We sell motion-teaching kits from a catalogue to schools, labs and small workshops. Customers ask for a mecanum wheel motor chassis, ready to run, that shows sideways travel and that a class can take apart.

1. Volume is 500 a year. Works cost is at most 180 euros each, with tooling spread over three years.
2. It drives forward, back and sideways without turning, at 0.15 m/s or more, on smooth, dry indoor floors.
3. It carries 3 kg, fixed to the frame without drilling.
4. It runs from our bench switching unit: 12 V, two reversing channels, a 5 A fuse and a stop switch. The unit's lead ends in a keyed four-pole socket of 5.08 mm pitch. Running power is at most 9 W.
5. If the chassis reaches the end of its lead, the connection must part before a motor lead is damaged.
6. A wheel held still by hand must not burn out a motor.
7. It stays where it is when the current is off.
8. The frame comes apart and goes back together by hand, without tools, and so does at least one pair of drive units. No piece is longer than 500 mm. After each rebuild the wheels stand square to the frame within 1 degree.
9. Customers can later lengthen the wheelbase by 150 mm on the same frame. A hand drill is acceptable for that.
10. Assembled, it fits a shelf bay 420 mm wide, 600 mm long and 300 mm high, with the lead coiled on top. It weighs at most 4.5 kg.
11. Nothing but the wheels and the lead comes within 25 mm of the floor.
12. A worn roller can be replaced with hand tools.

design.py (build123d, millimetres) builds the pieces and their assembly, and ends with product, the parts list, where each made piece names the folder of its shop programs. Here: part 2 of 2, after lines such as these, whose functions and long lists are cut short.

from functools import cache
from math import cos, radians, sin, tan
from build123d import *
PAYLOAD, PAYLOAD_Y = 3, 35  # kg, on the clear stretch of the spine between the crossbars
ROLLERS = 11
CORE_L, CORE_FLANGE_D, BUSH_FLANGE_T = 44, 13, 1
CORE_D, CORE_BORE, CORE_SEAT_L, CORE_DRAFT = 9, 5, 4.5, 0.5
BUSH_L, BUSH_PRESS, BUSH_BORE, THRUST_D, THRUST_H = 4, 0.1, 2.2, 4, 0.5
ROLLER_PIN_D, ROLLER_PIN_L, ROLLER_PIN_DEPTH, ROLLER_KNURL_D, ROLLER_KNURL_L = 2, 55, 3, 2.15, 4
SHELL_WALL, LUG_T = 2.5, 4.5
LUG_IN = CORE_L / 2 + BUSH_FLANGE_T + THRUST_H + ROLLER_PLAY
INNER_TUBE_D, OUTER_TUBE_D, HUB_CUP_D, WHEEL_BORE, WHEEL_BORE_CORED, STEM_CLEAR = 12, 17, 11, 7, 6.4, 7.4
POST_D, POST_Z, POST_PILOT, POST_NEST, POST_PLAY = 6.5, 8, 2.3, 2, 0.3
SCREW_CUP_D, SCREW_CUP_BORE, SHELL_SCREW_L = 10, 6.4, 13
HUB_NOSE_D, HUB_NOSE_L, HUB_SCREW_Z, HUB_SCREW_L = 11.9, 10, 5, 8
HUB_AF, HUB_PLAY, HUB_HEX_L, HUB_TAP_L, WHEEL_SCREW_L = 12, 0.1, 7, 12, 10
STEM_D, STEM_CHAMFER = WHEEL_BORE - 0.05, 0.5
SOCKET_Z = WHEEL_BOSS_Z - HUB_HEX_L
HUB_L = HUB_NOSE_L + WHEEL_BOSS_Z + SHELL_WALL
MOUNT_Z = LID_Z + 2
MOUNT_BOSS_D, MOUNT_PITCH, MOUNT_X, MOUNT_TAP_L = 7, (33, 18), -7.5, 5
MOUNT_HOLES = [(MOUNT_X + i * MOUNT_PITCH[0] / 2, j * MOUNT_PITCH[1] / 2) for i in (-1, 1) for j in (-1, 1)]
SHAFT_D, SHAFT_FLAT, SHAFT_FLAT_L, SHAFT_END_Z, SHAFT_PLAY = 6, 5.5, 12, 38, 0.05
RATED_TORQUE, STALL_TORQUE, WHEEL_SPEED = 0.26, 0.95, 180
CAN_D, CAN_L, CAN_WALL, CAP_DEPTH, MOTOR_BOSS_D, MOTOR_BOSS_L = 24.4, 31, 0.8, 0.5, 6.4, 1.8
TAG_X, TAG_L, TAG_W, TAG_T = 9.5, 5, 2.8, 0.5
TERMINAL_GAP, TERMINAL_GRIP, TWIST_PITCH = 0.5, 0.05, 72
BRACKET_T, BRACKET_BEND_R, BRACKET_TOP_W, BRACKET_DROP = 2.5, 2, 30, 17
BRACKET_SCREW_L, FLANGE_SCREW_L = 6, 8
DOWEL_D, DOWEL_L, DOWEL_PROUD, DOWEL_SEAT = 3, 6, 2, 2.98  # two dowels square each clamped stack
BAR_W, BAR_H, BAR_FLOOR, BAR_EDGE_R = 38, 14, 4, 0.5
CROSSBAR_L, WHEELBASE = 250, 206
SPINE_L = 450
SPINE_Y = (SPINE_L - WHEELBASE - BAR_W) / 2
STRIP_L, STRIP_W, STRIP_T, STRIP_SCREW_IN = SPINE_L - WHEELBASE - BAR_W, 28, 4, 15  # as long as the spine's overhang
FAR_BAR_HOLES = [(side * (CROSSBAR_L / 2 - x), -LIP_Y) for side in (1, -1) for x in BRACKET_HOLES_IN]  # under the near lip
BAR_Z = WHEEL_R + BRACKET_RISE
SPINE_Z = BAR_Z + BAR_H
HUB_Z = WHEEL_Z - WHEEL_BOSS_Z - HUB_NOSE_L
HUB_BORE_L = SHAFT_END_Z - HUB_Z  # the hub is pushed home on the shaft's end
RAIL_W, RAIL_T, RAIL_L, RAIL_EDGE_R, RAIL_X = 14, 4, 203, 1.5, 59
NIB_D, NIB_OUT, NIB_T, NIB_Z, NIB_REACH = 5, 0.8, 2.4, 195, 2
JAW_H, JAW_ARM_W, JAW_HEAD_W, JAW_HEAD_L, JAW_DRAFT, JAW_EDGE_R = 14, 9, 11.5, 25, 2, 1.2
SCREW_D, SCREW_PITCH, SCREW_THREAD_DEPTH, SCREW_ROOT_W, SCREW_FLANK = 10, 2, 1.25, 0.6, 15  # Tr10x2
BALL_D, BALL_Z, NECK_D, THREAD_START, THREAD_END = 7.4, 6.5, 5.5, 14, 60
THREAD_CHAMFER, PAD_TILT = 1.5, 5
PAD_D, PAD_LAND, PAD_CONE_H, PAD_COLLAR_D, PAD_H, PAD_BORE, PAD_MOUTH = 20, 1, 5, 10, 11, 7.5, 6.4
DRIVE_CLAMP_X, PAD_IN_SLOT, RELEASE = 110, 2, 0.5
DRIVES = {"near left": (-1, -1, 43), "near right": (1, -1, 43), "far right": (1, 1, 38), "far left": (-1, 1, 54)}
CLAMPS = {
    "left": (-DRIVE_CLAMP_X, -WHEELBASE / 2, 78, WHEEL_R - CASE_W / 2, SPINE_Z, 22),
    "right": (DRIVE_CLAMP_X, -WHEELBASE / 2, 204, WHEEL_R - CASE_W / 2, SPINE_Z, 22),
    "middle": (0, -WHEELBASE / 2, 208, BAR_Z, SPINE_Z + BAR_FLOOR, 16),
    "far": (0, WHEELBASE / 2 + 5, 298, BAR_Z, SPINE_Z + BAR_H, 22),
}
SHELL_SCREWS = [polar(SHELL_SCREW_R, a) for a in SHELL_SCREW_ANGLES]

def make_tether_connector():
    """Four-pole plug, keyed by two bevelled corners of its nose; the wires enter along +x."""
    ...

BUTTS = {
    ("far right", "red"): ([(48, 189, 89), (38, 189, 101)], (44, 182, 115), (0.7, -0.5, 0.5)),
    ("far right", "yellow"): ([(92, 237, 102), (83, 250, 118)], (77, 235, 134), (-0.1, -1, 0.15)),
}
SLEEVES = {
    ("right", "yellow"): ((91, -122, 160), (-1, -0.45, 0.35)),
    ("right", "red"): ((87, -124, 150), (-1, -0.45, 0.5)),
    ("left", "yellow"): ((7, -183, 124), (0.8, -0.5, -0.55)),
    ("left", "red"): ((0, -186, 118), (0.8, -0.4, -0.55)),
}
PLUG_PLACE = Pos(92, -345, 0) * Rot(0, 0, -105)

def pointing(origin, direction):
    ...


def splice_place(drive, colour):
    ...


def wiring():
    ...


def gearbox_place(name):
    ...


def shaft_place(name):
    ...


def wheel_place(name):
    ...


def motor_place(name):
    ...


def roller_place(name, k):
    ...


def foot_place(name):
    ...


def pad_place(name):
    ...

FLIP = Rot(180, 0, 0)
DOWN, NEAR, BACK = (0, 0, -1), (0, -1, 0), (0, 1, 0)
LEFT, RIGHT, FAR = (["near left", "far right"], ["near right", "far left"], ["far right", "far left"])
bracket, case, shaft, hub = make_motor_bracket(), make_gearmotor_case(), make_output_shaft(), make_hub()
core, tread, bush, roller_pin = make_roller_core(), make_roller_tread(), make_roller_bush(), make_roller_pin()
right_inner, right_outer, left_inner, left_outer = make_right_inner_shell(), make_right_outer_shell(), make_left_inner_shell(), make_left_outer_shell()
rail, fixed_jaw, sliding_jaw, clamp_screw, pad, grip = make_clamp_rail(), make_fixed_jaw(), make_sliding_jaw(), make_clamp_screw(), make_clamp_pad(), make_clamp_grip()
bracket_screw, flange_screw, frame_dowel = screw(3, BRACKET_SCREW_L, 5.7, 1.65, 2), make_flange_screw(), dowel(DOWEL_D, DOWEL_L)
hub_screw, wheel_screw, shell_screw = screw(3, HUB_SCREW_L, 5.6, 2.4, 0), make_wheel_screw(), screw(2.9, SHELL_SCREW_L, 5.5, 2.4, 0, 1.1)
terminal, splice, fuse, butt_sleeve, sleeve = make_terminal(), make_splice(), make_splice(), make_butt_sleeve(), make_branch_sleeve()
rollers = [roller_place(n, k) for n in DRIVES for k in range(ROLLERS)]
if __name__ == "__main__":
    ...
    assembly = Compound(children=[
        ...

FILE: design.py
        *[Pos(x, WHEELBASE / 2 + y, BAR_Z - BRACKET_T) * FLIP * flange_screw for x, y in FAR_BAR_HOLES],  # Flange screw
        *[Pos(0, y, SPINE_Z + BAR_FLOOR + STRIP_T) * flange_screw for y in [SPINE_Y + SPINE_L / 2 - STRIP_SCREW_IN]],  # Flange screw
        *[gearbox_place(n) * case for n in DRIVES],  # Gearmotor case
        *[motor_place(n) * Pos(s * TAG_X, 0, -CAN_L - TERMINAL_GAP) * FLIP * terminal for n in DRIVES for s in (-1, 1)],  # Motor terminal
        *[shaft_place(n) * shaft for n in DRIVES],  # Output shaft
        *[shaft_place(n) * Pos(0, 0, HUB_Z) * hub for n in DRIVES],  # Hub
        *[shaft_place(n) * Pos(SHAFT_FLAT - SHAFT_D / 2 + HUB_SCREW_L, 0, HUB_Z + HUB_SCREW_Z) * Rot(0, 90, 0) * hub_screw for n in DRIVES],  # Hub screw
        *[wheel_place(n) * FLIP * left_inner for n in LEFT],  # Left inner shell
        *[wheel_place(n) * left_outer for n in LEFT],  # Left outer shell
        *[wheel_place(n) * FLIP * right_inner for n in RIGHT],  # Right inner shell
        *[wheel_place(n) * right_outer for n in RIGHT],  # Right outer shell
        *[wheel_place(n) * Pos(x, y, SHELL_WALL - POST_Z) * shell_screw for n in DRIVES for x, y in SHELL_SCREWS],  # Shell screw
        *[wheel_place(n) * Pos(0, 0, SHELL_WALL) * wheel_screw for n in DRIVES],  # Wheel screw
        *[at * Pos(0, 0, -LUG_IN - ROLLER_PIN_DEPTH) * roller_pin for at in rollers],  # Roller pin
        *[at * core for at in rollers],  # Roller core
        *[at * tread for at in rollers],  # Roller tread
        *[at * end * Pos(0, 0, CORE_L / 2) * bush for at in rollers for end in (Location(), FLIP)],  # Roller bush
        *[foot_place(n) * Pos(RAIL_X, 0, 0) * rail for n in CLAMPS],  # Clamp rail
        *[foot_place(n) * fixed_jaw for n in CLAMPS],  # Fixed jaw
        *[pad_place(n) * Pos(0, 0, CLAMPS[n][5]) * sliding_jaw for n in CLAMPS],  # Sliding jaw
        *[pad_place(n) * clamp_screw for n in CLAMPS],  # Clamp screw
        *[pad_place(n) * pad for n in CLAMPS],  # Clamp pad
        *[pad_place(n) * Pos(0, 0, THREAD_END) * grip for n in CLAMPS],  # Clamp grip
        *[splice_place(n, "yellow") * splice for n in DRIVES],  # Lead splice
        *[splice_place(n, "red") * fuse for n in DRIVES],  # Motor fuse
        *[pointing(*at) * butt_sleeve for _, *at in BUTTS.values()],  # Butt sleeve
        *[pointing(*at) * sleeve for at in SLEEVES.values()],  # Branch sleeve
        PLUG_PLACE * make_tether_connector(),  # Tether connector-1
    ])

    def made(name, material, finish, **more):
        return {name: {"folder": name.lower().replace(" ", "_"), "material": material, "finish": finish, **more}}

    def copies(piece, i, count=1):
        """The copies of a piece that belong to drive or clamp i."""
        return [f"{piece}-{i * count + k + 1}" for k in range(count)]

    def one(piece, i):
        return f"{piece}-{i + 1}"

    def shell(name, which):
        mates = LEFT if name in LEFT else RIGHT
        return one(f"{'Left' if name in LEFT else 'Right'} {which} shell", mates.index(name))

    def point(place):
        return [round(v, 3) for v in place.position]

    def way(place, direction=(0, 0, 1)):
        return [round(v, 5) for v in (place * Pos(*direction)).position - place.position]

    def hinge(name, on, place):
        return {"name": name, "type": "hinge", "on": on, "moves": name, "at": point(place), "axis": way(place)}

    def put(names, place=Location(), direction=(0, 0, 1), travel=30):
        return {"put": names, "from": way(place, direction), "travel": travel}

    GEARMOTOR = "JGY-370 DC worm gear motor 12 V 1.1 W, 160:1, 30 rpm, 0.26 N m, brushed, with built-in suppression capacitor"
    CLAMP = "F-clamp 50 x 150"
    pieces = {
        **made("Far crossbar", "aluminium 6063-T6", "aluminium"),
        **made("Near crossbar", "aluminium 6063-T6", "aluminium"),
        **made("Spine", "aluminium 6063-T6", "aluminium"),
        **made("Slot strip", "PP", "white plastic"),
        **made("Motor bracket", "mild steel S235", "zinc steel"),
        **made("Hub", "free-cutting steel 11SMnPb30", "zinc steel"),
        **made("Left inner shell", "ABS", "#141416 plastic"),
        **made("Left outer shell", "ABS", "#141416 plastic"),
        **made("Right inner shell", "ABS", "#141416 plastic"),
        **made("Right outer shell", "ABS", "#141416 plastic"),
        **made("Roller core", "PP", "white plastic"),
        **made("Roller tread", "TPE", "black rubber"),  # a styrenic grade, which bonds to PP
        **made("Roller bush", "acetal (POM)", "white plastic"),
        **made("Roller pin", "stainless steel 304", "steel"),
        "Gearmotor case": {"bought": GEARMOTOR, "material": "zinc", "finish": "zinc steel", "grams": 135,
                           "threads": [{"male": False, "d": 3, "pitch": 0.5, "from": [x, y, MOUNT_Z], "to": [x, y, MOUNT_Z - MOUNT_TAP_L]} for x, y in MOUNT_HOLES]},
        "Output shaft": {"bought": GEARMOTOR, "material": "steel", "finish": "steel", "grams": 18},
        "Clamp rail": {"bought": CLAMP, "material": "steel", "finish": "zinc steel", "grams": 86},
        "Fixed jaw": {"bought": CLAMP, "material": "ductile iron", "finish": "black paint", "grams": 88},
        "Sliding jaw": {"bought": CLAMP, "material": "ductile iron", "finish": "black paint", "grams": 68},
        "Clamp screw": {"bought": CLAMP, "material": "steel", "finish": "zinc steel", "grams": 37},
        "Clamp pad": {"bought": CLAMP, "material": "steel", "finish": "zinc steel", "grams": 9},
        "Clamp grip": {"bought": CLAMP, "material": "PP", "finish": "#d2232a plastic", "grams": 15},
        "Motor terminal": {"bought": "2.8 mm push-on crimp terminal 6 A with locking dimple", "material": "brass", "finish": "brass", "grams": 0.3},
        "Lead splice": {"bought": "crimp splice connector 10 A in a black insulating boot", "material": "PVC", "finish": "black plastic", "grams": 1.5},
        "Motor fuse": {"bought": "resettable PTC fuse RXEF025, 0.25 A hold, 0.5 A trip, crimped in line in a black insulating boot", "material": "PVC", "finish": "black plastic", "grams": 2},
        "Butt sleeve": {"bought": "in-line solder sleeve connector 10 A", "material": "LDPE", "finish": "#c9b98f plastic", "grams": 0.6},
        "Branch sleeve": {"bought": "two-to-one solder sleeve connector 10 A", "material": "LDPE", "finish": "#c9b98f plastic", "grams": 1},
        "Tether connector": {"bought": "four-pole keyed supply plug 12 V 10 A, 5.08 pitch, without latch", "material": "PA6", "finish": "white plastic", "grams": 3},
        # Bracket, flange and hub screws go in with medium thread lock; the wheel screw, which lies in ABS, has a nylon patch
        "Bracket screw": {"bought": f"ISO7380 M3x{BRACKET_SCREW_L}", "finish": "zinc steel"},
        "Flange screw": {"bought": f"ISO10642 M3x{FLANGE_SCREW_L}", "finish": "zinc steel"},
        "Hub screw": {"bought": f"ISO7045 M3x{HUB_SCREW_L}", "finish": "zinc steel"},
        "Shell screw": {"bought": f"TAPPING 2.9x{SHELL_SCREW_L}"},
        "Wheel screw": {"bought": f"flanged button head socket screw M4x{WHEEL_SCREW_L} with nylon patch", "material": "steel", "finish": "blackened steel", "grams": 1.7,
                        "threads": [{"male": True, "d": 4, "pitch": 0.7, "from": [0, 0, 0], "to": [0, 0, -WHEEL_SCREW_L]}]},
        "Frame dowel": {"bought": f"ISO2338 {DOWEL_D}x{DOWEL_L}"},
    }

    bodies, joins, joints, drives, wheels, order, fitting = {"frame": []}, [], [], [], [], [], []
    for i, name in enumerate(DRIVES):
        box, motor, axle, wheel = gearbox_place(name), motor_place(name), shaft_place(name), f"{name} wheel"
        inner, outer, gearmotor = shell(name, "inner"), shell(name, "outer"), [one("Gearmotor case", i), one("Output shaft", i)]
        pins, cores, treads = (copies(piece, i, ROLLERS) for piece in ("Roller pin", "Roller core", "Roller tread"))
        terminals = copies("Motor terminal", i, 2)

        bodies[wheel] = [inner, outer, *(one(p, i) for p in ("Output shaft", "Hub", "Hub screw", "Wheel screw")), *copies("Shell screw", i, 3), *pins]
        joints.append(hinge(wheel, "frame", wheel_place(name)))
        drives.append({"joint": wheel, "by": gearmotor, "rated": RATED_TORQUE, "peak": STALL_TORQUE, "speed": WHEEL_SPEED})
        wheels.append([wheel, *treads])
        joins += [[t, gearmotor[0], "press"] for t in terminals]  # they grip the tags by their sprung edges

        roller_steps = []
        for k in range(ROLLERS):
            roller, at, bushes = f"{name} roller {k + 1}", roller_place(name, k), copies("Roller bush", i * ROLLERS + k, 2)
            bodies[roller] = [cores[k], treads[k], *bushes]
            joints.append(hinge(roller, wheel, at))
            joins += [[treads[k], cores[k], "overmould"], [pins[k], outer, "press"], *([b, cores[k], "press"] for b in bushes)]
            order.append({"group": roller, "steps": [{"put": [cores[k]]}, put([treads[k]], at),  # the tread is moulded in place, not pushed on
                                                     put(bushes[:1], at, travel=10), put(bushes[1:], at, DOWN, 10)]})
            roller_steps += [put([f"@{roller}"], at, (1, 0, 0)), put([pins[k]], at, travel=60)]  # the bushes get a dab of silicone grease

        order.append({"group": wheel, "steps": [{"put": [inner]}, put([outer], box), put(copies("Shell screw", i, 3), box, travel=50), *roller_steps]})
        fitting.append([put(gearmotor, box, (0, 0, -1), 40), put(copies("Bracket screw", i, 4), box, travel=20)])
        fitting.append([put([one("Hub", i)], box, travel=20), put([one("Hub screw", i)], axle, (1, 0, 0), 12), put([f"@{wheel}"], box, travel=40),
                        put([one("Wheel screw", i)], box, travel=45), put(terminals, motor, (0, 0, -1), 10)])

    # Each F-clamp squeezes a stack: the copy on its anvil, then the two copies that it holds together. The grips are turned to 1 N m, 750 N.
    # At the drives the anvil spans the gearbox's flat side, and loads its back wall and lid with 16 MPa (31 at a hand's full 2 N m).
    STACKS = {"left": ("Gearmotor case-1", "Motor bracket-1", "Near crossbar-1"), "right": ("Gearmotor case-2", "Motor bracket-2", "Near crossbar-1"),
              "middle": ("Near crossbar-1", "Spine-1", "Near crossbar-1"), "far": ("Far crossbar-1", "Spine-1", "Far crossbar-1")}
    clamps = {}
    for i, (name, (*_, pad_z, jaw_rise)) in enumerate(CLAMPS.items()):
        clamps[name] = [one(p, i) for p in ("Clamp rail", "Fixed jaw", "Sliding jaw", "Clamp screw", "Clamp pad", "Clamp grip")]
        bar, anvil, slider, spindle, foot, handle = clamps[name]
        on_anvil, *clamped = STACKS[name]
        jaw, turn, swivel = (f"{name} clamp {part}" for part in ("jaw", "screw", "pad"))
        # Off the work, a clamp opens to 150 and its screw runs 34. These ranges are what is left as it sits on its stack;
        # the middle pad lies under the spine's lips, and leaves along the slot
        to_stop = foot_place(name).position.Z + NIB_Z - NIB_REACH - (pad_z + jaw_rise + JAW_H)
        opening, back_off = (PAD_IN_SLOT - RELEASE, PAD_IN_SLOT) if name == "middle" else (to_stop, jaw_rise - PAD_H - 1)
        bodies[jaw], bodies[turn], bodies[swivel] = [slider], [spindle, handle], [foot]
        joints += [{"name": jaw, "type": "slide", "on": "frame", "moves": jaw, "at": point(pad_place(name) * Pos(RAIL_X, 0, jaw_rise)), "axis": [0, 0, 1],
                    "range": [0, round(opening, 1)], "after": {turn: 360 * RELEASE / SCREW_PITCH}, "holds_by": [slider, bar]},
                   {"name": turn, "type": "screw", "on": jaw, "moves": turn, "at": point(pad_place(name)), "axis": [0, 0, 1], "pitch": SCREW_PITCH,
                    "range": [0, 360 * back_off / SCREW_PITCH]},
                   {"name": swivel, "type": "ball", "on": turn, "moves": swivel, "at": point(pad_place(name) * Pos(0, 0, BALL_Z)), "axis": [0, 0, 1],
                    "range": {"tilt": [-PAD_TILT, PAD_TILT], "lean": [-PAD_TILT, PAD_TILT], "turn": [-180, 180]}, "after": {turn: 720 * RELEASE / SCREW_PITCH}, "slack": True}]
        joins += [[anvil, on_anvil, "clamp"], [*clamped, "clamp"]]

    dowels = copies("Frame dowel", 0, 8)
    joins += [[pin, "Far crossbar-1", "press"] for pin in dowels[:2]] + [[pin, "Near crossbar-1", "press"] for pin in dowels[2:]]
    order += [{"group": f"{name} drive", "steps": [{"put": [one("Motor bracket", i)]}, *fitting[2 * i]]} for i, name in enumerate(DRIVES) if name not in FAR]
    # The far crossbar is held in a bench vise. One arm holds each further piece on its two dowels; the other slides the clamp on and turns its grip.
    order += [
        {"group": "near bar", "steps": [{"put": ["Near crossbar-1"]}, put(dowels[2:4], travel=10), put(dowels[4:], direction=DOWN, travel=10)]},
        {"group": "spine", "steps": [{"put": ["Spine-1"]}, put(["Slot strip-1"], direction=BACK, travel=STRIP_L + 10), put(["Flange screw-5"], travel=50)]},
        {"put": ["Far crossbar-1"]}, put(dowels[:2], travel=10),
        put(["Motor bracket-3", "Motor bracket-4"], direction=DOWN), put(copies("Flange screw", 0, 4), direction=DOWN, travel=50), *fitting[4], *fitting[6],
        put(["@spine"]), put(clamps["far"], pad_place("far"), (1, 0, 0), 60),
        put(["@near bar"], direction=DOWN), put(clamps["middle"], direction=NEAR, travel=50),
        put(["@near left drive"], direction=DOWN), put(clamps["left"], direction=BACK, travel=50),
        put(["@near right drive"], direction=DOWN), put(clamps["right"], direction=NEAR, travel=50),
        *[step for steps in fitting[1::2] for step in steps],
        put(copies("Lead splice", 0, len(DRIVES)), travel=10), put(copies("Motor fuse", 0, len(DRIVES)), travel=10), put(copies("Butt sleeve", 0, len(BUTTS)), travel=10),
        *[put([s], travel=10) for s in reversed(copies("Branch sleeve", 0, len(SLEEVES)))], put(["Tether connector-1"]),
    ]

    def fits(*features, general="ISO 2768-mK"):
        return {"general": general, "features": [{"at": [-d / 2, 0, z], "size": band} for d, z, band in features]}

    MOULDED_FIT = [-0.04, 0.04]
    tolerances = {
        "Hub": fits((SHAFT_D, HUB_BORE_L / 2, "H8"), (STEM_D, HUB_L - HUB_TAP_L, "h8")),
        **{f"{hand} inner shell": fits((WHEEL_BORE, SOCKET_Z / 2, "H9")) for hand in ("Left", "Right")},
        "Roller core": fits(*[(CORE_BORE, end * (CORE_L - CORE_SEAT_L) / 2, MOULDED_FIT) for end in (-1, 1)], general="ISO 20457 TG6"),
        "Roller bush": fits((CORE_BORE + BUSH_PRESS, -BUSH_L / 2, MOULDED_FIT), general="ISO 20457 TG6"),
    }

    product = {
        "name": "Mecanum wheel robot base with four worm gearmotors",
        "yearly": 500,
        "pieces": pieces,
        "bodies": bodies,
        "joins": joins,
        "joints": joints,
        "drives": drives,
        "tools": [{"on": "Spine-1", "at": [0, PAYLOAD_Y, SPINE_Z + BAR_H], "payload_kg": PAYLOAD}],
        # The load is bolted in the spine's slot, between the crossbars. The overhang is spare bar for setting other wheelbases, and bears 1.9 kg at its end; the slot strip keeps loads out of it
        "carries": [{"on": ["Spine-1"], "newtons": 10 * PAYLOAD}],
        "tolerances": tolerances,
        # Along x with the payload, a roller drags with 0.9 N (friction 0.2 in its bushes, 0.02 in its tread), and every wheel drives with 1.4 times that: 0.08 N m
        "rolls": {"along": [0, 1, 0], "wheels": wheels},
        # Supply: one 12 V rail, 0.72 A running and 3.5 A stalled, which enters at the tether's keyed plug. The switching unit
        #   beyond it is not drawn; it must have a 5 A fuse for the wiring, a stop switch and two reversing channels
        # First channel, 1.8 A at stall: plug poles 1 and 2, left twisted pair (1.5 mm2), Branch sleeves 3 and 4, then in parallel
        #   the near right motor (Motor fuse and Lead splice 2) and the far left motor (4), by 0.5 mm2 pigtails and push-on terminals.
        # Second channel, 1.8 A at stall: plug poles 3 and 4, right twisted pair, Branch sleeves 1 and 2, then in parallel
        #   the near left motor (Motor fuse and Lead splice 1) and the far right motor (3, through the Butt sleeves).
        # Each motor's own fuse carries its 0.18 A, and opens within ten seconds at its 0.9 A of stall
        # Each diagonal pair has one hand of wheel and one channel: both channels the same way drives along y, one against the other along x. It does not steer.
        # The worms hold the wheels when the current is off. There is no brake, encoder, sensor or board.
        # The wires lie in loops round the clamps, with no clips or ties. At the end of the tether the unlatched plug parts at about 15 N,
        #   before a terminal leaves its tag (30 N), and leaves all wires on the base dead
        "cables": wiring(),
        "order": order,
        "show": [{"move": {"roll": 360}, "seconds": 3}, {"move": {"roll": 0}, "seconds": 3}],
        "spec": {"grams": 3800, "volts": 12, "watts": 9},
    }
